**Background**

Operators of AI and scientific servers want more computing in each chassis. They need a passive dual-slot PCIe GPU accelerator card: no fan, no display outputs, cooled by the server's own fans. It is a premium product, so cooling and reliability come before cost. We plan 100,000 a year.

**Goals**

- Run at 600 W without pause from the server's 12 V cable.
- Keep the processor below 100 °C with 30 l/s of air at 35 °C. The air enters at the tail and leaves through the bracket, with at most 1 kPa lost.
- Weigh at most 1.5 kg.
- Keep anything thicker than 6 mm out of the rear opening.
- Link to neighbouring cards. Unused link contacts stay protected, and the protection comes off by hand with less than 30 N.
- Let a technician pull the card straight up with the server off.

**Constraints**

- PCIe CEM x16 card edge, retention hook and two-slot bracket.
- Height 111.15 mm from the finger edge; at most 34.8 mm in front of the board and 2.67 mm behind it.
- The tail lies within 272 mm of the bracket's face; the plug and cable need the rest.
- The slot's latch needs free room on the component side, 84.9 to 98.3 mm past the key and 3.35 mm up from the casing's lower edge.
- 12V-2x6 power plug at the tail, and two M3 holes 25.4 mm apart for a card extender.
- Processor package with memory: 55 × 58 × 3.3 mm, soldered, 530 W, to be pressed with 200 to 400 N.
- Our link bridge takes three edge tabs, 47 mm wide at 56.8 mm pitch, on the upper edge.

We have board assembly and machining in house. Our suppliers cover extrusion, forging, casting, sheet metal, moulding, springs, die-cut goods, plating, painting, thermal parts and catalogue hardware.

## Design

## What 600 W asks for

At 12 V, 600 W is 50 A, or 8.3 A in each of the plug's six supply contacts. They are rated at 9.2 A.

The air warms by 600 / (1.15 × 1006 × 0.030) = 17 K. That leaves about 48 K between outlet air and the processor's limit, for paste, spreader and fins together. The package makes 530 W on 55 × 58 mm, while the card is almost 270 mm long. The main task is to carry heat along the card.

## Spending 34.8 mm of height

From the board's component face outward:

- 5 mm regulators and a 1.1 mm pad gap
- spreader from 8 to 11.5 mm
- fins, 20.7 mm high, up to 32.2 mm
- 0.5 mm of air, so that the roof doesn't press on the sink
- 2 mm of roof, ending at 34.7 mm

## Choices weighed

| Question | Chosen | Alternative and why it loses |
|---|---|---|
| Spreader | Vapour chamber, 3.5 mm | Solid copper of that size: a third of 530 W over 68 mm through 86 × 3.5 mm needs about 100 K. At 7 mm it still needs 50 K and weighs over 1.1 kg alone. |
| Fin pitch | 1.6 mm | 1.2 mm gives a third more surface but over twice the friction at the same flow, and pushes more air round the fins. |
| Regulators | Beside the package | At the tail, 600 A over 100 mm through 0.3 × 90 mm of copper loses 23 W, and as much again on the return. |
| Clamp | Springs under shoulder screws | Rigid screws make the force depend on every height tolerance. A spring of 22 N/mm changes by only 2 N per 0.1 mm. |
| Front cover | Casting | Folded sheet needs eight threaded inserts and a separate end frame. |

## Three fin stacks and a row of vanes

The chamber is 215 mm long and 86 mm wide. Three equal stacks stand on it, each with 54 fins of 0.3 mm, 59 mm long. Together they give 162 × 2 × 59 × 20.7 mm = 0.40 m². The 9 mm gaps between stacks take the clamp springs, 7 mm across, so no fin needs a pocket. Folded edges close each fin gap into a duct.

The rear opening needs a guard, and a guard costs pressure. I make it from the sink's last stack: 16 vanes at 5 mm pitch, soldered on the chamber's nose. The gaps are 4.4 mm between vanes and 4.7 mm above the top one. The vanes reach down in front of the nose to 0.5 mm above the base plate, without touching it.

## Pressing on the dies

Each spring has 1.2 mm wire, 5.8 mm mean diameter and five active coils. Squeezed by 3.7 mm it gives about 80 N, so four give 320 N. The shoulder stops on a standoff, so the fitter's torque doesn't set the force. The standoffs sit in a steel plate behind the board, which closes the loop round package and board.

Two pads carry the regulators' heat to bars on the chamber. They are 1.5 mm thick in a 1.1 mm gap and take an estimated 75 N. About 245 N is left on 1,460 mm² of die and memory, or 0.17 MPa.

## Current close to the package

Ten dual-phase modules stand in two rows, 1.2 mm from the package's edges. At 2 × 50 A each they can give 1,000 A, against an estimated 600 A for core and memory. The power socket sits at the tail, where the cable arrives.

## A case that spares the fingers

The base plate stands on the board's front and forms the duct's floor. The back cover closes the rear. Eight short screws squeeze both on to the board, and four long ones draw the shroud on. The bracket screws to the shroud, so the card's weight reaches the chassis through metal.

The shroud's lower wall has a 3.4 mm notch for the slot's latch. The base plate's edge and the back cover's rim leave the same room free.

The bracket's window is 25 × 85 mm, less a land at each corner for a screw. A field sunk by 0.9 mm takes the 0.8 mm screw heads. The bracket keeps the standard's edges and its 38.74 mm of width, so it stands 1.2 mm proud of the shroud's face. Ended flush there, it would be that much too narrow.

Three plastic covers close the link tabs. Each holds by two sprung barbs in holes of the board. Flush as they are, they give fingers no hold, so each has a pull tape. It is folded double, comes up through a slit above the board's edge and lies sunk in the cover's top, where a weak dot of glue keeps it down. Its two feet are stuck beneath the top: 20 N over about 145 mm² is 0.14 MPa, in shear.

## Pieces and how they are made

| Piece | Material | Process | What it asks of the shape |
|---|---|---|---|
| Shroud | Aluminium A380 | Die-cast with one slide, tapped, painted | Draft, flutes along the pull |
| Back cover | Aluminium A380 | Die-cast, countersunk, painted | Even floor, low bosses |
| Base plate | Aluminium A380, bare | Die-cast, drilled, tapped | Drafted posts and skirt |
| Bracket | Steel DC01, 0.86 mm | Progressive die, black nickel | Shallow emboss, bend radius |
| Board | Low-loss FR4 laminate, 1.57 mm | Ten layers, back-drilled at the far link tab, reflow | Standard card edge |
| Fins, vanes | Aluminium 1050 | Stamped, zipped, nickel-plated; vanes also blackened | One outline a stack, flanges as long as the pitch |
| Retention plate | Steel S235, 2 mm | Blanked, zinc-plated | Holes clear of edges |
| Link cover | PC-ABS V0 | Injection-moulded | Even walls, small barbs |
| Insulating films | Polyester, 0.25 mm | Die-cut | Plain outlines |
| Pull tapes | Polyester, 0.1 mm | Die-cut, folded double, glue on the feet | Plain strip |
| Pads | Filled silicone, 1.5 mm | Die-cut | Stock thickness |
| Springs | Spring steel | Coiled | Closed ends |

Bought: processor package, power modules, socket, shunts, current monitors, vapour chamber, paste film, standoffs and screws.

## Order of assembly

1. Solder package, modules, socket, shunts and current monitors to the board.
2. Clinch the standoffs into the retention plate, add its film and lay it behind the board.
3. Add base plate, back cover with its socket film, and short screws. The board's holes leave 0.2 mm of play each way and the key may stray only 0.25 mm from its place, so a gauge holds the key meanwhile.
4. Solder fins and vanes to the chamber in one pass. Add paste and pads, and lower it squarely.
5. Fit springs and shoulder screws, tightened crosswise.
6. Fit shroud and long screws, with the gauge on again as their play is the same, then bracket and link covers, each cover with its pull tape already stuck in.

## Check against the brief

| Target | Verdict |
|---|---|
| 600 W at 12 V | Contacts at 8.3 of 9.2 A if all six share evenly; sharing, cut-off and board copper to be tested |
| Processor below 100 °C, 1 kPa | To be tested; estimates are about 90 °C and 0.8 to 1.0 kPa; above 1 kPa, fins or vanes must stand wider apart |
| 1.5 kg | Met, about 1.2 kg |
| 34.8 / 2.67 mm | Met by the body, 34.7 / 2.57 mm; only the standard bracket reaches further, with its flange at the back and its edge in front; castings and paint must keep within the 0.1 mm left on each face |
| Height 111.15 mm | Met as drawn; the 0.2 mm of screw play must be gauged out |
| Tail within 272 mm | Met, 268.6 mm |
| Latch room 3.35 mm | Not shown: 3.4 mm as drawn, but the base plate can shift by 0.2 mm on its screws and only 0.05 mm is to spare; the notch and the plate's edge must go deeper, then be gauged on castings |
| Two-slot bracket | Met in tongues, flange and width, 38.74 mm; its front edge stands 1.2 mm proud of the shroud |
| Rear opening 6 mm | Met, 4.7 mm at the widest gap |
| 200 to 400 N on the package | About 245 N nominal; to be tested with the pads at their tightest |
| Protection off below 30 N | About 20 N by calculation, on a pull tape that lies within the card's height; to be tested |
| x16 and card links | Missed so far: the data lanes have still to be matched in length; then to be tested |
| Plug, extender holes, link tabs, retention hook | All drawn, the M3 holes 25.4 mm apart, the tabs 47 mm wide at 56.8 mm pitch; the socket's pin order must be checked against its drawing before boards are ordered |
| Pulled straight up | Met, once cable, bridge, chassis screws and latch are free |
| Cost, 100,000 a year | Not costed; suppliers' capacity still to be asked |

Weak spots I accept or still have to close:

- One bad contact in the plug leaves 50 / 5 = 10 A to each of the others, which can overheat it. So each supply contact has its own 1 mΩ shunt behind the socket, and two monitors switch the regulators off when any of these six reaches 9 A, 2% below its rating. Sharing may then stray by 8% (9 / 8.33) before the card stops. At 11.4 V the even share is already 8.8 A, so the buyer must name the cable's lowest voltage. The six return contacts have no shunts, so a bad one among them goes unseen. They need sensing too, which the board lacks so far; their sharing has to be tested too.
- Only an estimated 62% of the air passes the fins. The rest slips beside them, under the base plate and through the seams. If the processor runs too hot, strips beside the sink must block it, at a cost in pressure.
- Air leaves fast: 0.030 m³/s through about 2,050 mm² is 15 m/s, and more between the vanes.
- The sink weighs about 0.58 kg and rides on springs. A shock of about 40 g away from the board would unload the dies (245 N / 0.58 kg). I have to ask the buyer what shocks to expect; harder ones need stronger springs.
- The data lanes are not yet matched in length. The board's layout has to work this out; the model below has no traces. The vias of the far link tab are back-drilled, as their stubs would reflect the signal.

design.py (build123d, millimetres) builds the pieces and their assembly, and ends with product, the parts list, where each made piece names the folder of its shop programs. Its other words: bodies: what moves as one, the first standing still; joins: how the copies of a body hold; flexible: thin and springy; order: each copy with the way it comes from, and how far; stands: false if it is held, hung or bolted down; mounted: what a wall, door or bench holds; part_of: the larger machine; yearly: how many are made in a year; spec: the ratings, loads, sizes and flows of such a product; tools: tool points with their payload.

FILE: design.py
"""Passive dual-slot PCIe x16 GPU accelerator card, 600 W."""
from math import radians, tan

from build123d import *


# Card frame: X from the bracket's outer face to the tail, Y up from the tongues' tips, Z out of the board's component face.
CARD = Rot(90, 0, 0)
END = Plane(origin=(0, 0, 0), x_dir=(0, 0, -1), z_dir=(1, 0, 0))  # the bracket's plane
UP = (Align.CENTER, Align.CENTER, Align.MIN)
DOWN = (Align.CENTER, Align.CENTER, Align.MAX)

# Card edge and envelope, PCIe CEM x16
BOARD_T, CARD_H, EDGE_Y, TAB_H = 1.57, 111.15, 15.16, 12.75
KEY_X, KEY_W, KEY_H = 59.05, 1.9, 8.4
TAB_X0, TAB_X1 = KEY_X - 12.15, KEY_X + 72.15
BEVEL_L, BEVEL_ANGLE = 1.3, 20
X0, X1, Y0, Y1 = 1.2, 268.6, EDGE_Y + TAB_H, EDGE_Y + CARD_H
HOOK_X0, HOOK_L, HOOK_NECK, HOOK_Y0, HOOK_Y1 = KEY_X + 74.9, 12.7, 7, Y0 - 9.8, Y0 - 4.8
BACK_Z, SEAM_Z, FACE_Z = -BOARD_T - 2.57, 9, 34.7  # both faces 0.1 inside the envelope

# Bracket, PCIe CEM, two slots
BRACKET_T, BRACKET_H, BEND_R, SLOT_PITCH = 0.86, 120.02, 0.5, 20.32
EDGE_BREAK = 0.2  # brushed onto its cut edges
BRACKET_U0, BRACKET_U1 = -35.9, 2.84  # the standard's edges; the front one stands proud of the shroud
TONGUE_U, TONGUE_W, TONGUE_H, TIP_L, TIP_ANGLE = -1.27, 10.19, 7.27, 5.07, 5
FLANGE_L, FLANGE_U0, FLANGE_U1 = 11.43, -33.36, 6.01
FIXING_U, FIXING_OUT, FIXING_D = 2.84, 5.08, 4.42  # the chassis screws
PEG_U, PEG_W, PEG_OUT = -3.14, 3.05, 7.24  # notches for the chassis pegs
WINDOW_U, WINDOW_Y, WINDOW_W, WINDOW_H = -18, 73.5, 25, 85
END_PITCH_U, END_PITCH_Y, LOBE_R = 23.6, 82, 3.3  # the four screws at the window's corners
FIELD_R, FIELD_DEPTH = 2.5, 0.9  # the sunk field that keeps their heads flush
FIELD_W, FIELD_H = END_PITCH_U + 2 * FIELD_R, END_PITCH_Y + 2 * FIELD_R
PANEL_X = BRACKET_T + FIELD_DEPTH
END_SCREWS = [(WINDOW_U + i * END_PITCH_U / 2, WINDOW_Y + j * END_PITCH_Y / 2) for i in (-1, 1) for j in (-1, 1)]

# Screws, M2.5
THREAD, TAP_DRILL, CLEAR_D, CSK_D, TAP_DEPTH, DRILL_DEPTH = 2.5, 2.05, 2.9, 5.6, 8, 9.5
COVER_SCREW_L, SHROUD_SCREW_L, BRACKET_SCREW_L = 10, 20, 6
SHROUD_SCREWS = [(25, 33.5), (25, 111.5), (258, 33.5), (258, 120.7)]

# Shroud
SHROUD_WALL, SHROUD_BOSS_D, CAST_R = 2, 5, 0.8
SHROUD_DRAFT, CORE_DRAFT, DUCT_DRAFT = 1, 2, 3.5  # the walls lean to leave the die
FLUTES, FLUTE_PITCH, FLUTE_R, FLUTE_DEPTH = 123, 2.17, 0.8, 0.45
NOTCH_X, NOTCH_W, NOTCH_TOP_W, NOTCH_H = 151, 19.4, 14.6, 3.4
RECESS_Z0, RECESS_Z1, RECESS_Y, RECESS_X = 11, 33.3, 123.8, 2.8
SILL_Z, SILL_X, COLLAR_X, COLLAR_R, LEDGE_X, LEDGE_Y, LEDGE_WALL = 3.4, 3.2, 7, 2.5, 8.2, 34.4, 1.5
FIELD_CLEAR_Y = WINDOW_Y + FIELD_H / 2 + FIELD_DEPTH + 0.5

# Back cover and link covers
BACK_FLOOR, BACK_RIM, SEAM_GAP, BOSS_D = 1.5, 1.3, 0.3, 5.4
BACK_DRAFT, BACK_CORE_DRAFT = 1.4, 3  # the rim leans to leave the die
LINK_X, LINK_PITCH, LINK_W, LINK_Y, LINK_Z = 95.2, 56.8, 48.8, 117.4, 3
LINKS = [LINK_X + k * LINK_PITCH for k in (-1, 0, 1)]
CAP_WALL, CAP_PLAY, CAP_TOP = 1.2, 0.4, Y1 - 0.15
CATCH_PITCH, CATCH_Y, CATCH_D, ARM_W, ARM_T, BARB_H = 40, 119, 2.4, 3.6, 0.95, 0.7
TAPE_T, TAPE_W, TAPE_FOOT, TAPE_L, TAPE_SINK = 0.1, 5, 15, 15, 0.4  # the covers' pull tapes, folded double
COVER_SCREWS = [(x, 37) for x in (55, 160, 200, 238)] + [(x, 115.8) for x in (LINK_X - LINK_PITCH / 2, LINK_X + LINK_PITCH / 2, 200, 238)]

# Board and what stands on it
INSET = 2.3
BOARD_X0, BOARD_X1, BOARD_Y0, BOARD_Y1 = X0 + INSET, X1 - INSET, Y0 + INSET, Y1 - INSET
LINK_TAB_W, LINK_TAB_H = 47, 5
GPU_X, GPU_Y, GPU_L, GPU_W, GPU_H = 128, 78.5, 55, 58, 3.3
DIE_L, DIE_W, HBM_L, HBM_W = 32, 25, 10, 11
MODULE_L, MODULE_W, MODULE_H = 10, 9, 5  # dual-phase regulators, a row close along each side of the package
MODULE_ROW, MODULE_PITCH, MODULE_OFF = 5, 9.6, 33.7
MODULES = [(GPU_X + i * MODULE_OFF, GPU_Y + (k - (MODULE_ROW - 1) / 2) * MODULE_PITCH) for i in (1, -1) for k in range(MODULE_ROW)]
SOCKET_Y, SOCKET_W, SOCKET_L, SOCKET_H = 100, 20.6, 10, 9.6  # 12V-2x6, PCIe CEM 5.1: the pitches are the standard's
POWER_PITCH, SENSE_PITCH, LEG_HOLE = 3, 2, 1.02
POWER_LEGS = [(-SOCKET_L - 1.5 - row * POWER_PITCH, (k - 2.5) * POWER_PITCH) for row in (1, 0) for k in range(6)]
SENSE_LEGS = [(-SOCKET_L + 1.5, (k - 1.5) * SENSE_PITCH) for k in range(4)]
SHUNTS = [(X1 - 20, SOCKET_Y + y) for _, y in POWER_LEGS[:6]]  # one for each supply contact, in line with it
MONITORS = [(X1 - 27, SOCKET_Y + y) for y in (-4.5, 4.5)]  # each reads three shunts

# Base plate, pads and films
PLATE_Z, PLATE_X0, PLATE_WALL, PLATE_DRAFT, SKIRT_Z = 6.9, 3.6, 1.8, 4, 3
OPENING_L, OPENING_W = 82, 62
LUG_YS, LUG_L, LUG_W, LUG_H, LUG_HOLE_Z, LUG_THREAD = (48, 73.4), 5, 6, 8.3, 12.2, 3
PAD_W, PAD_L, PAD_T, PAD_GAP = 9, 46, 1.5, 1.1
FILM_T, FILM_L, FILM_W, PASTE_T = 0.25, 22, 30, 0.1

# Heat sink and its clamp
FIN_L, FIN_H, FIN_T, FIN_PITCH, FINS, STACK_GAP = 59, 20.7, 0.3, 1.6, 54, 9
CLAMP_L, CLAMP_W = FIN_L + STACK_GAP, 54
CHAMBER_L, CHAMBER_W, CHAMBER_T, CHAMBER_Z = 3 * FIN_L + 2 * STACK_GAP, 86, 3.5, 8
RETAINER_L, RETAINER_W, RETAINER_T, RETAINER_R, RETAINER_WINDOW = CLAMP_L + 12, CLAMP_W + 11, 2, 6, 44
STANDOFF_D, STANDOFF_L, STANDOFF_SEAT, STANDOFF_HOLE, SHOULDER_L = 4.2, 16, 4.22, 4.6, 10
RETAINER_Z = -BOARD_T - FILM_T - RETAINER_T
SPRING_D, SPRING_WIRE, SPRING_COILS, SPRING_SQUEEZE = 7, 1.2, 5, 3.7
SPRING_Z = CHAMBER_Z + CHAMBER_T
SPRING_L = RETAINER_Z + STANDOFF_L + SHOULDER_L - SPRING_Z
CLAMPS = [(GPU_X + i * CLAMP_L / 2, GPU_Y + j * CLAMP_W / 2) for i in (-1, 1) for j in (-1, 1)]

# Vanes behind the window: the heat sink's last stack, which stands on the chamber's nose and reaches down in front of it
VANES, VANE_PITCH, VANE_T, VANE_L, VANE_H, VANE_Z = 16, 5, 0.6, 17.5, 22.4, PLATE_Z + 0.5
VANE_SPAN = (VANES - 1) * VANE_PITCH + VANE_T
STEP_L, STEP_H = 6.2, SPRING_Z - VANE_Z
NOSE_X, NOSE_RELIEF = PLATE_X0 + STEP_L + 0.6, 4


def rounded(corners):
    """A face from its corners (x, y, radius)."""
    face = Face(Wire.make_polygon([c[:2] for c in corners]))
    for x, y, r in corners:
        if r:
            face = face.fillet_2d(r, [face.vertices().sort_by_distance((x, y, 0))[0]])
    return face if face.normal_at().Z > 0 else -face


def box(x0, y0, x1, y1, r):
    return [(x0, y0, r), (x1, y0, r), (x1, y1, r), (x0, y1, r)]


def drafted(corners, z0, z1, draft):
    """A prism that has these corners at z0 and narrows toward z1 (a negative draft widens it)."""
    with BuildPart() as prism:
        with BuildSketch(Plane.XY.offset(z0)):
            add(rounded(corners))
        extrude(amount=z1 - z0)
        sides = [f for f in prism.faces() if abs(f.normal_at().Z) < 0.5]
    return prism.part.solid().draft(sides, Plane.XY.offset(z0), draft if z1 > z0 else -draft)


def boss(d, height, draft):
    """A drafted boss that rises from z = 0 to an end d across, with a fillet at its foot."""
    foot = d / 2 + height * tan(radians(draft))
    with BuildPart() as cone:
        with BuildSketch(Plane.XZ):
            add(rounded([(0, -0.2, 0), (foot + 0.8, -0.2, 0), (foot + 0.8, 0, 0), (foot, 0, CAST_R), (d / 2, height, 0), (0, height, 0)]))
        revolve(axis=Axis.Z)
    return cone.part


def window(lobe_r):
    """The air window's corners in the bracket's plane, with a lobe round each screw."""
    u, y = END_PITCH_U / 2 - lobe_r, END_PITCH_Y / 2 - lobe_r
    quarter = [(WINDOW_W / 2, y, 0.6), (u, y, lobe_r), (u, WINDOW_H / 2, 0.6)]
    return [(WINDOW_U + i * a, WINDOW_Y + j * b, r) for i, j in ((1, 1), (-1, 1), (-1, -1), (1, -1)) for a, b, r in quarter[::i * j]]


def notch(inset):
    """The notch in the shroud's lower wall: the room that PCIe CEM keeps free for the slot's latch."""
    w, top = NOTCH_W / 2 + inset / 2, NOTCH_TOP_W / 2 + inset / 2
    y, r = Y0 + inset, 1 + inset * 0.75
    return [(NOTCH_X - w, y, r), (NOTCH_X - top, y + NOTCH_H, 0.6 + inset / 2), (NOTCH_X + top, y + NOTCH_H, 0.6 + inset / 2), (NOTCH_X + w, y, r)]


def shroud_duct():
    """The room inside the shroud, open at the tail; three screw bosses stand in it as ribs on the walls."""
    low, high, r = Y0 + SHROUD_WALL, Y1 - SHROUD_WALL, SHROUD_BOSS_D / 2
    rib = lambda x, y, wall, way: [(x - way * r, wall, 2.5), (x - way * r, y + way * r, r - 0.1), (x + way * r, y + way * r, r - 0.1), (x + way * r, wall, 2.5)]
    a, _, c, d = SHROUD_SCREWS
    behind, collar = RECESS_X + LEDGE_WALL, WINDOW_Y + END_PITCH_Y / 2  # the end wall steps in behind the recess
    duct = drafted([(SILL_X, low, 3), *rib(*a, low, 1), *notch(SHROUD_WALL), *rib(*c, low, 1), (X1 + 5, low, 0), (X1 + 5, high, 0),
                    *rib(*d, high, -1), (behind, high, 3), (behind, collar + COLLAR_R, 5), (SILL_X, collar - COLLAR_R, 5)], SEAM_Z, FACE_Z - SHROUD_WALL, DUCT_DRAFT)
    return duct.fillet(CAST_R, duct.edges().group_by(Axis.Z)[-1].filter_by(lambda e: e.center().X < X1 + 3))


def shroud_window():
    return END.location * drafted(window(COLLAR_R), PANEL_X, LEDGE_X, CORE_DRAFT)


def shroud_recess():
    """The end panel is sunk for the bracket's field, and deeper in the recess behind the flange."""
    panel = drafted(box(-RECESS_Z1 + 0.2, Y0 - 2, -1, FIELD_CLEAR_Y, 0), PANEL_X, 0, -5)
    return END.location * (panel + drafted(box(-RECESS_Z1, FIELD_CLEAR_Y - 1, -RECESS_Z0, RECESS_Y, 1), RECESS_X, 0, -3))


def make_shroud(machined=True):
    height = FACE_Z - SEAM_Z
    with BuildPart() as shroud:
        add(drafted([(X0 - 1, Y0, 0), *notch(0), (X1, Y0, 0), (X1, Y1, 0), (X0 - 1, Y1, 0)], SEAM_Z, FACE_Z, SHROUD_DRAFT))
        add(shroud_duct(), mode=Mode.SUBTRACT)
        x, y = SHROUD_SCREWS[1]  # this boss stands clear of the link covers, tied to the wall by a web
        with Locations(Location((x, y, FACE_Z - SHROUD_WALL), (180, 0, 0))):
            add(boss(SHROUD_BOSS_D, height - SHROUD_WALL, CORE_DRAFT))
        add(drafted(box(x - 0.6, y, x + 0.6, Y1 - SHROUD_WALL + 0.1, 0), SEAM_Z + 2, FACE_Z - 1, -CORE_DRAFT))
        # end frame: a sill, and two collars that take the bracket's screws; the lower one runs on as a ledge with a wall behind it
        low, high = WINDOW_Y - END_PITCH_Y / 2, WINDOW_Y + END_PITCH_Y / 2
        add(drafted(box(PANEL_X, low, SILL_X - 0.3, high, 0), SILL_Z, SEAM_Z + 1, -CORE_DRAFT))
        for x1, y0, y1 in ((COLLAR_X, low, low + COLLAR_R + 0.3), (LEDGE_X + LEDGE_WALL, low - COLLAR_R, LEDGE_Y), (COLLAR_X, high - COLLAR_R - 0.3, high + COLLAR_R + 0.5)):
            add(drafted([(PANEL_X, y0, 0), (x1, y0, 1), (x1, y1, 1), (PANEL_X, y1, 0)], SILL_Z, FACE_Z - 1, -CORE_DRAFT))
        split(bisect_by=END.offset(X0))
        add([shroud_recess(), shroud_window()], mode=Mode.SUBTRACT)
        xs = [(X0 + X1) / 2 + (k - (FLUTES - 1) / 2) * FLUTE_PITCH for k in range(FLUTES)]
        out = FLUTE_R - FLUTE_DEPTH
        with Locations([(x, Y1 + out, SEAM_Z) for x in xs] + [(x, Y0 - out, SEAM_Z) for x in xs if abs(x - NOTCH_X) > NOTCH_W / 2 + 1]):
            Cone(FLUTE_R, FLUTE_R + height * tan(radians(SHROUD_DRAFT)), height, align=UP, mode=Mode.SUBTRACT)
        if machined:
            with Locations([(x, y, SEAM_Z) for x, y in SHROUD_SCREWS]):
                Cylinder(THREAD / 2, TAP_DEPTH, align=UP, mode=Mode.SUBTRACT)
                Cylinder(TAP_DRILL / 2, DRILL_DEPTH, align=UP, mode=Mode.SUBTRACT)
            with BuildSketch(END.offset(PANEL_X)):
                with Locations(END_SCREWS):
                    Circle(THREAD / 2)
            extrude(amount=LEDGE_X + LEDGE_WALL, mode=Mode.SUBTRACT)
    return shroud.part


def back_room():
    """The inside of the back cover's tray, with the gaps in its rim."""
    top = SEAM_Z - SEAM_GAP
    tray = drafted(box(X0 + BACK_RIM, Y0 + BACK_RIM, X1 - BACK_RIM, Y1 - BACK_RIM, 2), top, BACK_Z + BACK_FLOOR, BACK_CORE_DRAFT)
    gaps = [drafted(box(TAB_X0 - 1, Y0 - 3, NOTCH_X + NOTCH_TOP_W / 2, Y0 + 4, 0), -BOARD_T - 0.4, top, -5),  # card edge and the slot's latch
            drafted(box(X0 - 3, Y0 - 3, X0 + 4, FIELD_CLEAR_Y, 0), SILL_Z - 1, top, -5),  # air window
            drafted(box(X1 - 4, SOCKET_Y - SOCKET_W / 2 - 0.6, X1 + 3, SOCKET_Y + SOCKET_W / 2 + 0.6, 0), -0.5, top, -5)]  # power socket
    return tray.fillet(CAST_R, tray.edges().group_by(Axis.Z)[0]) + gaps


def link_openings():
    return [drafted(box(x - LINK_W / 2, LINK_Y, x + LINK_W / 2, Y1 + 3, 1), LINK_Z, BACK_Z, -3) for x in LINKS]


def make_back_cover(machined=True):
    with BuildPart() as cover:
        add(drafted(box(X0, Y0, X1, Y1, 0.5), SEAM_Z - SEAM_GAP, BACK_Z, BACK_DRAFT))
        add(back_room(), mode=Mode.SUBTRACT)
        with Locations([(x, y, BACK_Z + BACK_FLOOR) for x, y in COVER_SCREWS + SHROUD_SCREWS]):
            add(boss(BOSS_D, -BOARD_T - BACK_Z - BACK_FLOOR, 10))
        add(link_openings(), mode=Mode.SUBTRACT)
        l, w = RETAINER_L / 2 + 0.6, RETAINER_W / 2 + 0.6
        add(drafted(box(GPU_X - l, GPU_Y - w, GPU_X + l, GPU_Y + w, RETAINER_R), BACK_Z + BACK_FLOOR, BACK_Z, -8), mode=Mode.SUBTRACT)
        if machined:
            with Locations([Location((x, y, BACK_Z), (180, 0, 0)) for x, y in COVER_SCREWS + SHROUD_SCREWS]):
                CounterSinkHole(CLEAR_D / 2, CSK_D / 2, 3, 90)
    return cover.part


def make_base_plate(machined=True):
    nose, nose_x = (VANES - 1) * VANE_PITCH / 2 + 0.1, LEDGE_X + LEDGE_WALL + 0.8
    bay_x, bay = X1 - SOCKET_L - 7, SOCKET_W / 2 + 1

    def edge(d):
        x0, x1, y0, y1 = nose_x + d, BOARD_X1 - d, BOARD_Y0 + d, BOARD_Y1 - d
        foot, top, sunk = NOTCH_W / 2, NOTCH_TOP_W / 2, Y0 + NOTCH_H + d
        latch = [(NOTCH_X - foot, y0, 2), (NOTCH_X - top, sunk, 2), (NOTCH_X + top, sunk, 2), (NOTCH_X + foot, y0, 2)]  # it follows the shroud's notch
        return [(PLATE_X0 + d, WINDOW_Y - nose + d, 1.2), (x0, WINDOW_Y - nose + d, 1.2), (x0, y0, 2), *latch, (x1, y0, 2), (x1, SOCKET_Y - bay - d, 2), (bay_x - d, SOCKET_Y - bay - d, 2),
                (bay_x - d, SOCKET_Y + bay + d, 2), (x1, SOCKET_Y + bay + d, 2), (x1, y1, 2), (x0, y1, 2), (x0, WINDOW_Y + nose - d, 1.2), (PLATE_X0 + d, WINDOW_Y + nose - d, 1.2)]

    slope, under = tan(radians(PLATE_DRAFT)), PLATE_Z - PLATE_WALL
    with BuildPart() as plate:
        add(drafted(edge(0), PLATE_Z, SKIRT_Z, PLATE_DRAFT))
        pocket = drafted(edge(PLATE_WALL), SKIRT_Z, under, 1.5 * PLATE_DRAFT)
        add(pocket.fillet(CAST_R, pocket.edges().group_by(Axis.Z)[-1]), mode=Mode.SUBTRACT)
        add(drafted(box(GPU_X - OPENING_L / 2, GPU_Y - OPENING_W / 2, GPU_X + OPENING_L / 2, GPU_Y + OPENING_W / 2, 3), PLATE_Z, 0, -8), mode=Mode.SUBTRACT)
        r = BOSS_D / 2
        with Locations(COVER_SCREWS + SHROUD_SCREWS):
            Cone(r, r + (under + 0.3) * slope, under + 0.3, align=UP)
        with Locations([(x, y, PLATE_Z) for x, y in SHROUD_SCREWS]):
            Cone(r + 0.2, r, SEAM_Z - PLATE_Z, align=UP)
        for y in LUG_YS:  # for a card extender, M3
            add(drafted(box(BOARD_X1 - LUG_L - 1, y - LUG_W / 2, BOARD_X1 - 0.5, y + LUG_W / 2, 1), PLATE_Z + LUG_H, PLATE_Z, -3))
        if machined:
            with Locations(COVER_SCREWS):
                Hole(THREAD / 2)
            with Locations(SHROUD_SCREWS):
                Hole(CLEAR_D / 2)
            with BuildSketch(END.offset(BOARD_X1)):
                with Locations([(-LUG_HOLE_Z, y) for y in LUG_YS]):
                    Circle(LUG_THREAD / 2)
            extrude(amount=-LUG_L - 2, mode=Mode.SUBTRACT)
    return plate.part

def bracket_edges():
    """The corners of the bracket's face (across, up) and of its flange (across, out), each from the shroud's side to the board's."""
    a, c = TONGUE_U - SLOT_PITCH - TONGUE_W, TONGUE_U - TONGUE_W
    b, d, vee = a + TONGUE_W, TONGUE_U, (SLOT_PITCH - TONGUE_W) / 2
    face = [(FLANGE_U0, BRACKET_H - 2, 0.5), (BRACKET_U0, BRACKET_H - 2 + BRACKET_U0 - FLANGE_U0, 1),
            (BRACKET_U0, TONGUE_H + a - BRACKET_U0, 1), (a, TONGUE_H, 1), (a, 0, 1.9), (b, 0, 1.9), (b, TONGUE_H, 1), (b + vee, TONGUE_H + vee, 1.5),
            (c, TONGUE_H, 1), (c, 0, 1.9), (d, 0, 1.9), (d, TONGUE_H, 1), (BRACKET_U1, TONGUE_H + BRACKET_U1 - d, 1)]
    peg = lambda u: [(u - PEG_W / 2 - 0.5, FLANGE_L, 0.5), (u - PEG_W / 2, PEG_OUT, 0.8), (u + PEG_W / 2, PEG_OUT, 0.8), (u + PEG_W / 2 + 0.5, FLANGE_L, 0.5)]
    claw, lip, end = FIXING_OUT + FIXING_D / 2, FIXING_OUT - FIXING_D / 2, FIXING_U - FIXING_D / 2  # the open slot for a chassis screw
    flange = [(FLANGE_U0, FLANGE_L, 1.3), *peg(PEG_U - SLOT_PITCH), *peg(PEG_U), (FLANGE_U1, FLANGE_L, 1.3), (FLANGE_U1, claw, 0.8), (end, claw, 1.5), (end, lip, 1.5), (BRACKET_U1, lip, 0.5)]
    return face, flange

def make_bracket():
    face, flange = bracket_edges()
    t, kick, top = BRACKET_T, TIP_L * tan(radians(TIP_ANGLE)), BRACKET_H + BRACKET_T
    side = [(0, -kick, 0), (TIP_L, 0, t), (BRACKET_H, 0, BEND_R), (BRACKET_H, -FLANGE_L, 0), (top, -FLANGE_L, 0), (top, t, BEND_R + t), (TIP_L, t, 2 * t), (0, t - kick, 0)]
    field = box(WINDOW_U - FIELD_W / 2, WINDOW_Y - FIELD_H / 2, WINDOW_U + FIELD_W / 2, WINDOW_Y + FIELD_H / 2, FIELD_R)
    with BuildPart() as bracket:
        with BuildSketch(Plane.YZ):
            add(rounded(side))
        extrude(amount=2 * SLOT_PITCH, both=True)
        with BuildSketch():
            add(rounded([*face, (BRACKET_U1, BRACKET_H - 1, 0), (FLANGE_U1, BRACKET_H - 1, 0), (FLANGE_U1, top, 0), (FLANGE_U0, top, 0)]))
        extrude(amount=FLANGE_L, both=True, mode=Mode.INTERSECT)
        with BuildSketch(Plane.XZ.offset(-top)):
            add(rounded([(BRACKET_U0, 2 * t, 0), (BRACKET_U0, -1, 0), (FLANGE_U0, -1, 0), *[(u, -out, r) for u, out, r in flange], (BRACKET_U1, 2 * t, 0)]))
            with Locations((FIXING_U - SLOT_PITCH, -FIXING_OUT)):
                Circle(FIXING_D / 2, mode=Mode.SUBTRACT)
        extrude(amount=top, mode=Mode.INTERSECT)
        add(drafted(field, PANEL_X, t, -45))
        add(drafted(field, FIELD_DEPTH, 0, -45), mode=Mode.SUBTRACT)
        with BuildSketch():
            add(rounded(window(LOBE_R)))
            with Locations(END_SCREWS):
                Circle(CLEAR_D / 2)
        extrude(amount=PANEL_X, mode=Mode.SUBTRACT)
        skins, floor = bracket.faces().sort_by(SortBy.AREA)[-2:], bracket.faces().filter_by_position(Axis.Z, FIELD_DEPTH - 0.01, FIELD_DEPTH + 0.01).filter_by(Axis.Z)[0]
        chamfer([*[e for skin in skins for e in skin.outer_wire().edges().filter_by(Axis.Y)], *floor.inner_wires().sort_by(SortBy.LENGTH)[-1].edges()], EDGE_BREAK)
    return bracket.part


def board_edge():
    """The board's corners: PCIe CEM x16 tab, key and hook below, three link tabs above."""
    key, ease, low = KEY_W / 2, 0.5, BOARD_Y1 - LINK_TAB_H
    slot_r, neck, tip = (HOOK_X0 - TAB_X1) / 2 - 0.01, HOOK_X0 + HOOK_NECK, HOOK_X0 + HOOK_L
    tab = lambda a, b: [(a, EDGE_Y + ease, 0), (a + ease, EDGE_Y, 0), (b - ease, EDGE_Y, 0), (b, EDGE_Y + ease, 0)]
    link = lambda x: [(x + LINK_TAB_W / 2, low, 1), (x + LINK_TAB_W / 2, BOARD_Y1, 0), (x - LINK_TAB_W / 2, BOARD_Y1, 0), (x - LINK_TAB_W / 2, low, 1)]
    step = LINKS[-1] + LINK_TAB_W / 2 + 4
    return [(BOARD_X0, BOARD_Y0, 1.5), (TAB_X0, BOARD_Y0, 1), *tab(TAB_X0, KEY_X - key), (KEY_X - key, EDGE_Y + KEY_H, key - 0.01), (KEY_X + key, EDGE_Y + KEY_H, key - 0.01),
            *tab(KEY_X + key, TAB_X1), (TAB_X1, EDGE_Y + 9, slot_r), (HOOK_X0, EDGE_Y + 9, slot_r), (HOOK_X0, HOOK_Y0, 0.5), (tip - 1.4, HOOK_Y0, 0), (tip, HOOK_Y0 + 2.4, 0),
            (tip, HOOK_Y1, 0), (neck, HOOK_Y1, 1.75), (neck, BOARD_Y0, 1.75), (BOARD_X1, BOARD_Y0, 1.5), (BOARD_X1, BOARD_Y1, 1.5), (step, BOARD_Y1, 1), (step, low, 1),
            *[c for x in LINKS[::-1] for c in link(x)], (BOARD_X0, low, 1.5)]


CATCHES = [(x + i * CATCH_PITCH / 2, CATCH_Y) for x in LINKS for i in (-1, 1)]


def make_board():
    with BuildPart() as board:
        with BuildSketch():
            add(rounded(board_edge()))
            for places, d in ((COVER_SCREWS + SHROUD_SCREWS, CLEAR_D), (CLAMPS, STANDOFF_HOLE), (CATCHES, CATCH_D), ([(X1 + x, SOCKET_Y + y) for x, y in POWER_LEGS + SENSE_LEGS], LEG_HOLE)):
                with Locations(places):
                    Circle(d / 2, mode=Mode.SUBTRACT)
        extrude(amount=BOARD_T)
        rise = BEVEL_L * tan(radians(BEVEL_ANGLE))
        with BuildSketch(Plane.YZ):  # the fingers' bevels
            for y, way in ((EDGE_Y, 1), (BOARD_Y1, -1)):
                for z, side in ((0, 1), (BOARD_T, -1)):
                    add(rounded([(y, z, 0), (y + way * BEVEL_L, z, 0), (y, z + side * rise, 0)]))
        extrude(amount=LINKS[-1] + LINK_TAB_W / 2 + 1, mode=Mode.SUBTRACT)
    return board.part


ARM_Z, ARM_END = 0.1 - BACK_Z, CATCH_Y - CAP_TOP - 1.3


def arm_windows():
    """The gaps in a link cover's back through which the mould forms the two barbs."""
    return [drafted(box(x - ARM_W / 2 - 0.2, ARM_END - 2, x + ARM_W / 2 + 0.2, -CAP_WALL, 0), ARM_Z, 0, -3) for x in (-CATCH_PITCH / 2, CATCH_PITCH / 2)]


def make_link_cover():
    w, low = LINK_W / 2 - CAP_PLAY + 0.2, LINK_Y + CAP_PLAY - CAP_TOP
    with BuildPart() as cover:
        add(drafted(box(-w, low, w, 0, 0.8), 0, LINK_Z - BACK_Z - CAP_PLAY, 1))
        add(drafted(box(-w - 1, low - 1, w + 1, -CAP_WALL - 0.1, 0), CAP_WALL, LINK_Z - BACK_Z, -1), mode=Mode.SUBTRACT)
        for x1, y0 in ((0.3, -CAP_WALL - 0.2), (TAPE_L + 1.5, -TAPE_SINK)):  # the pull tape's slit and the sunk field for its free end, both open in front
            add(drafted(box(-0.3, y0, x1, 1, 0), CAP_WALL, LINK_Z - BACK_Z, -1), mode=Mode.SUBTRACT)
        for x in (-CATCH_PITCH / 2 + ARM_W, CATCH_PITCH / 2 - ARM_W):  # ribs bear on the board's back
            add(drafted(box(x - 0.5, low + 0.5, x + 0.5, -1, 0), CAP_WALL, -BACK_Z - BOARD_T - 0.1, 1))
        add(arm_windows(), mode=Mode.SUBTRACT)
        for x in (-CATCH_PITCH / 2, CATCH_PITCH / 2):  # sprung arms with a barb each
            add(drafted(box(x - ARM_W / 2, ARM_END, x + ARM_W / 2, -0.8, 0), ARM_Z, ARM_Z + ARM_T, 1))
            with Locations((x, CATCH_Y - CAP_TOP, ARM_Z)):
                Cone(CATCH_D / 2 - 0.1 - BARB_H, CATCH_D / 2 - 0.1, BARB_H, align=DOWN)
    return cover.part


def make_pull_tape():
    """Two feet are stuck under the link cover's top; the free end comes up through the slit and lies in the sunk field."""
    t, rise = TAPE_T, CAP_WALL + 0.1 - TAPE_SINK
    with BuildPart() as tape:
        with BuildSketch(Plane.XY.offset(0.3)):
            Polygon((-TAPE_FOOT, -t), (TAPE_FOOT, -t), (TAPE_FOOT, 0), (t, 0), (t, rise), (TAPE_L, rise),
                    (TAPE_L, rise + 2 * t), (-t, rise + 2 * t), (-t, 0), (-TAPE_FOOT, 0), align=None)
        extrude(amount=TAPE_W)
    return tape.part


def zipper(outline, flanges, t, pitch, count):
    """Plates stacked along z, with flanges that reach the next; each flange lies left of its line. Their locks are left out."""
    with BuildPart() as stack:
        with BuildSketch([Plane.XY.offset(k * pitch) for k in range(count)]):
            Polygon(*outline, align=None)
        extrude(amount=t)
        with BuildSketch():
            for a, b in flanges:
                inward = (Vector(b) - Vector(a)).normalized().rotate(Axis.Z, 90) * t
                Polygon(a, b, Vector(b) + inward, Vector(a) + inward, align=None)
        extrude(amount=(count - 1) * pitch + t)
    return stack.part


FIN = [(0, 0), (FIN_L, 0), (FIN_L, FIN_H), (0, FIN_H)]
FIN_FLANGES = [FIN[:2], FIN[2:]]
VANE = [(0, 0), (STEP_L, 0), (STEP_L, STEP_H), (VANE_L, STEP_H), (VANE_L, VANE_H), (0, VANE_H)]
VANE_FLANGES = [VANE[1:3], [(STEP_L + VANE_PITCH, STEP_H), VANE[3]], VANE[4:]]  # at the step, the foot that is soldered, and the head


def make_fin_stack():
    return zipper(FIN, FIN_FLANGES, FIN_T, FIN_PITCH, FINS)


def make_vane_stack():
    return zipper(VANE, VANE_FLANGES, VANE_T, VANE_PITCH, VANES)


def retainer(t, hole):
    with BuildPart() as plate:
        with BuildSketch():
            RectangleRounded(RETAINER_L, RETAINER_W, RETAINER_R)
            RectangleRounded(RETAINER_WINDOW, RETAINER_WINDOW, RETAINER_R / 2, mode=Mode.SUBTRACT)
            with GridLocations(CLAMP_L, CLAMP_W, 2, 2):
                Circle(hole / 2, mode=Mode.SUBTRACT)
        extrude(amount=t)
    return plate.part


def make_retention_plate():
    return retainer(RETAINER_T, STANDOFF_SEAT)


def make_insulator():
    return retainer(FILM_T, STANDOFF_HOLE)


def sheet(length, width, t):
    with BuildPart() as piece:
        with BuildSketch():
            RectangleRounded(length, width, 1)
        extrude(amount=t)
    return piece.part


def make_gap_pad():
    return sheet(PAD_W, PAD_L, PAD_T)


def make_socket_film():
    return sheet(FILM_L, FILM_W, FILM_T)


def make_spring():
    """The coil is drawn as its envelope."""
    with BuildPart() as spring:
        Cylinder(SPRING_D / 2, SPRING_L, align=UP)
        Hole(SPRING_D / 2 - SPRING_WIRE)
    return spring.part


# Bought pieces
CLUSTER_W = DIE_W + 2 * HBM_W + 1


def make_gpu():
    with BuildPart() as gpu:
        Box(GPU_L - 2, GPU_W - 2, 0.5, align=UP)  # the ball grid
        with Locations((0, 0, 0.5)):
            Box(GPU_L, GPU_W, 1.8, align=UP)
        with BuildSketch(Plane.XY.offset(GPU_H)):  # processor die and six memory stacks
            Rectangle(DIE_L, DIE_W)
            with GridLocations(HBM_L + 1, CLUSTER_W - HBM_W, 3, 2):
                Rectangle(HBM_L, HBM_W)
        extrude(amount=-1)
        with BuildSketch(Plane.XY.offset(GPU_H - 0.2)):  # stiffening rim
            Rectangle(GPU_L, GPU_W)
            RectangleRounded(GPU_L - 12, GPU_W - 6, 2, mode=Mode.SUBTRACT)
        extrude(amount=-0.8)
    return gpu.part


def make_power_module():
    """Two power stages under one inductor block, drawn as their envelope."""
    with BuildPart() as module:
        Box(MODULE_L, MODULE_W, MODULE_H, align=UP)
        chamfer(module.edges().group_by(Axis.Z)[-1], 0.2)
    return module.part


def make_shunt():
    with BuildPart() as shunt:
        Box(5, 2.5, 0.6, align=UP)
    return shunt.part


def make_current_monitor():
    with BuildPart() as monitor:
        Box(4, 4, 0.9, align=UP)
    return monitor.part


def make_paste():
    return sheet(DIE_L + 1, CLUSTER_W + 1, PASTE_T)


def make_vapour_chamber():
    x0, x1, w, nose = NOSE_X - GPU_X, CHAMBER_L / 2, CHAMBER_W / 2, WINDOW_Y + END_PITCH_Y / 2 - GPU_Y
    with BuildPart() as chamber:
        with BuildSketch():
            add(rounded([(x0, -w, 1), (x1, -w, 1), (x1, w, 1), (-x1, w, 1), (-x1, nose, 0), (x0, nose, 1)]))
            with GridLocations(CLAMP_L, CLAMP_W, 2, 2):
                Circle(STANDOFF_HOLE / 2, mode=Mode.SUBTRACT)
            with Locations([(x - GPU_X, y - GPU_Y) for x, y in SHROUD_SCREWS[:2]]):  # the nose clears two of the shroud's bosses
                RectangleRounded(2 * NOSE_RELIEF, 2 * NOSE_RELIEF, 1, mode=Mode.SUBTRACT)
        extrude(amount=CHAMBER_T)
        with BuildSketch():  # the pedestal that meets the dies
            RectangleRounded(DIE_L + 6, CLUSTER_W + 3, 2)
        extrude(amount=GPU_H + PASTE_T - CHAMBER_Z)
        with BuildSketch():  # two bars that meet the regulators' pads
            with GridLocations(2 * MODULE_OFF, 0, 2, 1):
                RectangleRounded(PAD_W + 1, PAD_L + 1, 1.5)
        extrude(amount=MODULE_H + PAD_GAP - CHAMBER_Z)
    return chamber.part


def make_power_socket():
    pin, rows = 0.64, (SOCKET_H - 2, SOCKET_H - 2 - POWER_PITCH)
    with BuildPart() as socket:
        Box(SOCKET_L, SOCKET_W, SOCKET_H, align=(Align.MAX, Align.CENTER, Align.MIN))
        with BuildSketch(Plane.XZ):  # the ramp for the plug's latch
            Polygon((-5, SOCKET_H), (-2, SOCKET_H), (-5, SOCKET_H + 1.2), align=None)
        extrude(amount=1.5, both=True)
        contacts = [(x, y, rows[k // 6]) for k, (x, y) in enumerate(POWER_LEGS)]
        with BuildSketch(Plane.YZ):
            with Locations([c[1:] for c in contacts]):
                Rectangle(2.5, 2.5)
            with Locations((0, 1.7)):
                Rectangle(4 * SENSE_PITCH + 1, 2)
        extrude(amount=-SOCKET_L + 2.5, mode=Mode.SUBTRACT)
        for x, y, z in contacts + [(x, y, 1.7) for x, y in SENSE_LEGS]:
            with Locations((x - pin / 2, y - pin / 2, z + pin / 2)):
                Box(-x - 1.5, pin, pin, align=(Align.MIN, Align.MIN, Align.MAX))
                Box(pin, pin, z + pin / 2 + BOARD_T + 0.5, align=(Align.MIN, Align.MIN, Align.MAX))
    return socket.part


def screw(profile, key, depth):
    """A screw from its half section (radius, z), with a hexagon socket."""
    top = max(z for _, z in profile)
    with BuildPart() as piece:
        with BuildSketch(Plane.XZ):
            add(rounded([(r, z, 0) for r, z in [(0, top), *profile, (0, profile[-1][1])]]))
        revolve(axis=Axis.Z)
        with BuildSketch(Plane.XY.offset(top)):
            RegularPolygon(key / 2, 6, major_radius=False)
        extrude(amount=-depth, mode=Mode.SUBTRACT)
    return piece.part


def make_countersunk_screw(length):
    return screw([(CSK_D / 2, 0), (THREAD / 2, (THREAD - CSK_D) / 2), (THREAD / 2, 0.25 - length), (1, -length)], 1.5, 1.1)


def make_bracket_screw():
    """Its six-lobed recess is drawn as a hexagon."""
    return screw([(2, 0.8), (2.25, 0.5), (2.25, 0), (THREAD / 2, 0), (THREAD / 2, 0.25 - BRACKET_SCREW_L), (1, -BRACKET_SCREW_L)], 1.5, 1.1)


def make_shoulder_screw():
    top = SHOULDER_L + 3
    return screw([(3.2, top), (3.5, top - 0.3), (3.5, SHOULDER_L), (2, SHOULDER_L), (2, 0), (1.1, 0), (1.1, -1.5), (1.5, -1.5), (1.5, -6.7), (1.2, -7)], 2, 1.5)


def make_standoff():
    """Self-clinching; its hexagon head, which is pressed flush into the sheet, is left out."""
    with BuildPart() as standoff:
        Cylinder(STANDOFF_D / 2, STANDOFF_L, align=UP)
        Hole(1.5)
    return standoff.part


if __name__ == "__main__":
    at = lambda x, y, z: CARD * Pos(x, y, z)
    cover, fins, pad, spring = make_link_cover(), make_fin_stack(), make_gap_pad(), make_spring()
    module, standoff, shoulder, end_screw = make_power_module(), make_standoff(), make_shoulder_screw(), make_bracket_screw()
    short, long = make_countersunk_screw(COVER_SCREW_L), make_countersunk_screw(SHROUD_SCREW_L)
    shunt, monitor, tape = make_shunt(), make_current_monitor(), make_pull_tape()
    fin_y, vane_y = GPU_Y + ((FINS - 1) * FIN_PITCH + FIN_T) / 2, WINDOW_Y + VANE_SPAN / 2
    assembly = Compound(children=[
        CARD * make_shroud(),  # Shroud-1
        CARD * make_back_cover(),  # Back cover-1
        CARD * END.location * make_bracket(),  # Bracket-1
        at(0, 0, -BOARD_T) * make_board(),  # Board-1
        at(GPU_X, GPU_Y, 0) * make_gpu(),  # GPU package-1
        *[at(x, y, 0) * module for x, y in MODULES],  # Power module
        *[at(x, y, 0) * shunt for x, y in SHUNTS],  # Shunt
        *[at(x, y, 0) * monitor for x, y in MONITORS],  # Current monitor
        at(X1, SOCKET_Y, 0) * make_power_socket(),  # Power socket-1
        CARD * make_base_plate(),  # Base plate-1
        at(PLATE_X0, vane_y, VANE_Z) * Rot(90, 0, 0) * make_vane_stack(),  # Vane stack-1
        *[at(GPU_X + i * MODULE_OFF, GPU_Y, MODULE_H + PAD_GAP - PAD_T) * pad for i in (-1, 1)],  # Thermal pad
        at(GPU_X, GPU_Y, GPU_H) * make_paste(),  # Thermal paste-1
        at(GPU_X, GPU_Y, CHAMBER_Z) * make_vapour_chamber(),  # Vapour chamber-1
        *[at(GPU_X + k * CLAMP_L - FIN_L / 2, fin_y, SPRING_Z) * Rot(90, 0, 0) * fins for k in (-1, 0, 1)],  # Fin stack
        at(GPU_X, GPU_Y, RETAINER_Z) * make_retention_plate(),  # Retention plate-1
        at(GPU_X, GPU_Y, RETAINER_Z + RETAINER_T) * make_insulator(),  # Insulator-1
        at(X1 - 4 - FILM_L / 2, SOCKET_Y - 4, BACK_Z + BACK_FLOOR) * make_socket_film(),  # Socket film-1
        *[at(x, y, RETAINER_Z) * standoff for x, y in CLAMPS],  # Standoff
        *[at(x, y, SPRING_Z) * spring for x, y in CLAMPS],  # Spring
        *[at(x, y, RETAINER_Z + STANDOFF_L) * shoulder for x, y in CLAMPS],  # Shoulder screw
        *[at(x, CAP_TOP, BACK_Z) * cover for x in LINKS],  # Link cover
        *[at(x, CAP_TOP - CAP_WALL - 0.1, BACK_Z + CAP_WALL) * Rot(-1, 0, 0) * tape for x in LINKS],  # Pull tape
        *[at(x, y, BACK_Z) * Rot(180, 0, 0) * short for x, y in COVER_SCREWS],  # Cover screw, thread lock
        *[at(x, y, BACK_Z) * Rot(180, 0, 0) * long for x, y in SHROUD_SCREWS],  # Shroud screw, thread lock
        *[at(FIELD_DEPTH, y, -u) * Rot(0, -90, 0) * end_screw for u, y in END_SCREWS],  # Bracket screw, thread lock
    ])


def copies(name, count):
    return [f"{name}-{k + 1}" for k in range(count)]


FRONT, BACK = [0, -1, 0], [0, 1, 0]
ON_BOARD, STACKS = ["GPU package-1", "Power socket-1", *copies("Power module", len(MODULES)), *copies("Shunt", len(SHUNTS)), *copies("Current monitor", len(MONITORS))], ["Vane stack-1", *copies("Fin stack", 3)]
product = {
    "name": "Passive dual-slot PCIe GPU accelerator card",
    "yearly": 100000,
    "pieces": {
        "Shroud": {"folder": "shroud", "material": "aluminium A380", "finish": "#b8a58e paint"},
        "Back cover": {"folder": "back_cover", "material": "aluminium A380", "finish": "#1c1d1f paint"},
        "Base plate": {"folder": "base_plate", "material": "aluminium A380", "finish": "aluminium"},

        "Bracket": {"folder": "bracket", "material": "steel DC01", "finish": "blackened steel"},  # black nickel plate
        "Board": {"folder": "board", "material": "FR4", "finish": "black plastic"},  # low-loss laminate under black mask
        "Link cover": {"folder": "link_cover", "material": "PC-ABS V0", "finish": "#1c1d1f plastic", "flexible": True},
        "Pull tape": {"folder": "pull_tape", "material": "PET", "finish": "#b8a58e plastic", "flexible": True},
        "Fin stack": {"folder": "fin_stack", "material": "aluminium 1050-H14", "finish": "nickel"},
        "Vane stack": {"folder": "vane_stack", "material": "aluminium 1050-H14", "finish": "black paint"},
        "Retention plate": {"folder": "retention_plate", "material": "mild steel S235", "finish": "zinc steel"},
        "Insulator": {"folder": "insulator", "material": "PET", "finish": "black plastic"},
        "Socket film": {"folder": "socket_film", "material": "PET", "finish": "black plastic"},
        "Thermal pad": {"folder": "gap_pad", "material": "silicone", "finish": "light grey rubber"},  # ceramic-filled gap pad, 6 W/mK, Shore 00 30
        "Spring": {"folder": "spring", "material": "spring steel", "finish": "steel"},
        "GPU package": {"bought": "GPU with six HBM3e stacks, BGA 55 x 58, 530 W", "material": "silicon", "finish": "dark grey plastic", "grams": 35},  # dies on a laminate with a metal rim
        "Power module": {"bought": "dual-phase buck power module, LGA 10 x 9 x 5, 12 V in, 2 x 50 A out", "material": "ferrite", "finish": "grey plastic", "grams": 2.2},
        "Power socket": {"bought": "12V-2x6 right-angle header, 12 + 4 pins, 12 V 600 W", "material": "PA6-GF30 V0", "finish": "black plastic", "grams": 4},
        "Shunt": {"bought": "current shunt 1 mOhm 1%, 1 W, 5 x 2.5 x 0.6", "material": "copper", "finish": "dark grey plastic", "grams": 0.04},
        "Current monitor": {"bought": "three-channel current monitor with alarm output, QFN 4 x 4 x 0.9", "material": "silicon", "finish": "black plastic", "grams": 0.04},  # its alarm switches the regulators off
        "Vapour chamber": {"bought": "vapour chamber 215 x 86 x 3.5 with pedestals, 600 W, nickel-plated", "material": "copper", "finish": "black paint", "grams": 380},  # its pedestals and solder fields are masked
        "Thermal paste": {"bought": "phase-change thermal paste film 33 x 49 x 0.1, 8 W/mK", "finish": "grey plastic", "grams": 0.4},
        "Standoff": {"bought": "STANDOFF M3x16"},
        "Shoulder screw": {"bought": "shoulder screw 4 x 10, M3, 12.9, with locking patch", "material": "alloy steel 12.9", "finish": "blackened steel", "grams": 2.1,
                           "threads": [{"male": True, "d": 3, "pitch": 0.5, "from": [0, 0, -1.5], "to": [0, 0, -7]}]},
        "Cover screw, thread lock": {"bought": f"ISO10642 M2.5x{COVER_SCREW_L}", "finish": "blackened steel"},
        "Shroud screw, thread lock": {"bought": f"ISO10642 M2.5x{SHROUD_SCREW_L}", "finish": "blackened steel"},
        "Bracket screw, thread lock": {"bought": f"wafer-head screw M2.5 x {BRACKET_SCREW_L}, head 4.5 x 0.8", "material": "steel", "finish": "blackened steel", "grams": 0.3,
                                       "threads": [{"male": True, "d": THREAD, "pitch": 0.45, "from": [0, 0, 0], "to": [0, 0, -BRACKET_SCREW_L]}]},
    },
    "bodies": {"card": []},
    "joins": [*[[c, "Board-1", "solder"] for c in ON_BOARD], *[[c, "Vapour chamber-1", "solder"] for c in STACKS],  # the stacks with tin-bismuth paste, in one pass
              ["Insulator-1", "Retention plate-1", "glue"], ["Socket film-1", "Back cover-1", "glue"],
              ["Thermal paste-1", "Vapour chamber-1", "glue"], *[[c, "Vapour chamber-1", "glue"] for c in copies("Thermal pad", 2)],  # they cling by their own tack
              *[[c, "Retention plate-1", "press"] for c in copies("Standoff", 4)],  # clinched: held by the head and its groove, not by interference
              *[[c, "Board-1", "snap"] for c in copies("Link cover", 3)],
              *[[f"Pull tape-{k}", f"Link cover-{k}", "glue"] for k in (1, 2, 3)]],

    "order": [
        {"put": ["Board-1"]},
        {"put": ON_BOARD, "from": FRONT, "travel": 15},
        {"group": "retainer", "steps": [{"put": ["Retention plate-1"]}, {"put": copies("Standoff", 4), "from": BACK, "travel": 20}, {"put": ["Insulator-1"], "from": FRONT, "travel": 20}]},
        {"put": ["@retainer"], "from": BACK, "travel": 25},
        {"put": ["Base plate-1"], "from": FRONT, "travel": 25},
        {"group": "back", "steps": [{"put": ["Back cover-1"]}, {"put": ["Socket film-1"], "from": FRONT, "travel": 15}]},
        {"put": ["@back"], "from": BACK, "travel": 20},
        {"put": copies("Cover screw, thread lock", 8), "from": BACK, "travel": 15},
        {"group": "heat sink", "steps": [{"put": ["Vapour chamber-1"]}, {"put": STACKS, "from": FRONT, "travel": 10},
                                         {"put": ["Thermal paste-1", *copies("Thermal pad", 2)], "from": BACK, "travel": 10}]},
        {"put": ["@heat sink"], "from": FRONT, "travel": 35},
        {"put": copies("Spring", 4), "from": FRONT, "travel": 30},
        {"put": copies("Shoulder screw", 4), "from": FRONT, "travel": 35},
        {"put": ["Shroud-1"], "from": FRONT, "travel": 35},
        {"put": copies("Shroud screw, thread lock", 4), "from": BACK, "travel": 25},
        {"put": ["Bracket-1"], "from": [-1, 0, 0], "travel": 15},
        {"put": copies("Bracket screw, thread lock", 4), "from": [-1, 0, 0], "travel": 20},
        *[step for k in (1, 2, 3) for step in (
            {"group": f"link cover {k}", "steps": [{"put": [f"Link cover-{k}"]}, {"put": [f"Pull tape-{k}"], "from": FRONT, "travel": 10}]},
            {"put": [f"@link cover {k}"], "from": [0, 0, 1], "travel": 15})],
    ],
    "stands": False,
    "mounted": ["Bracket-1"],  # the slot and an extender at the tail carry it too
    "part_of": "server",
    "spec": {"mates": [["Board-1", "PCIe card"], ["Bracket-1", "PCIe bracket"]],
             "swap": {"pull": [0, 0, 1], "grip": "Shroud-1", "tools": True},
             "air": {"in": [1, 0, 0], "watts": 600, "rise": 18, "m_s": 3},
             "volts": 12, "watts": 600, "grams": 1200},
}
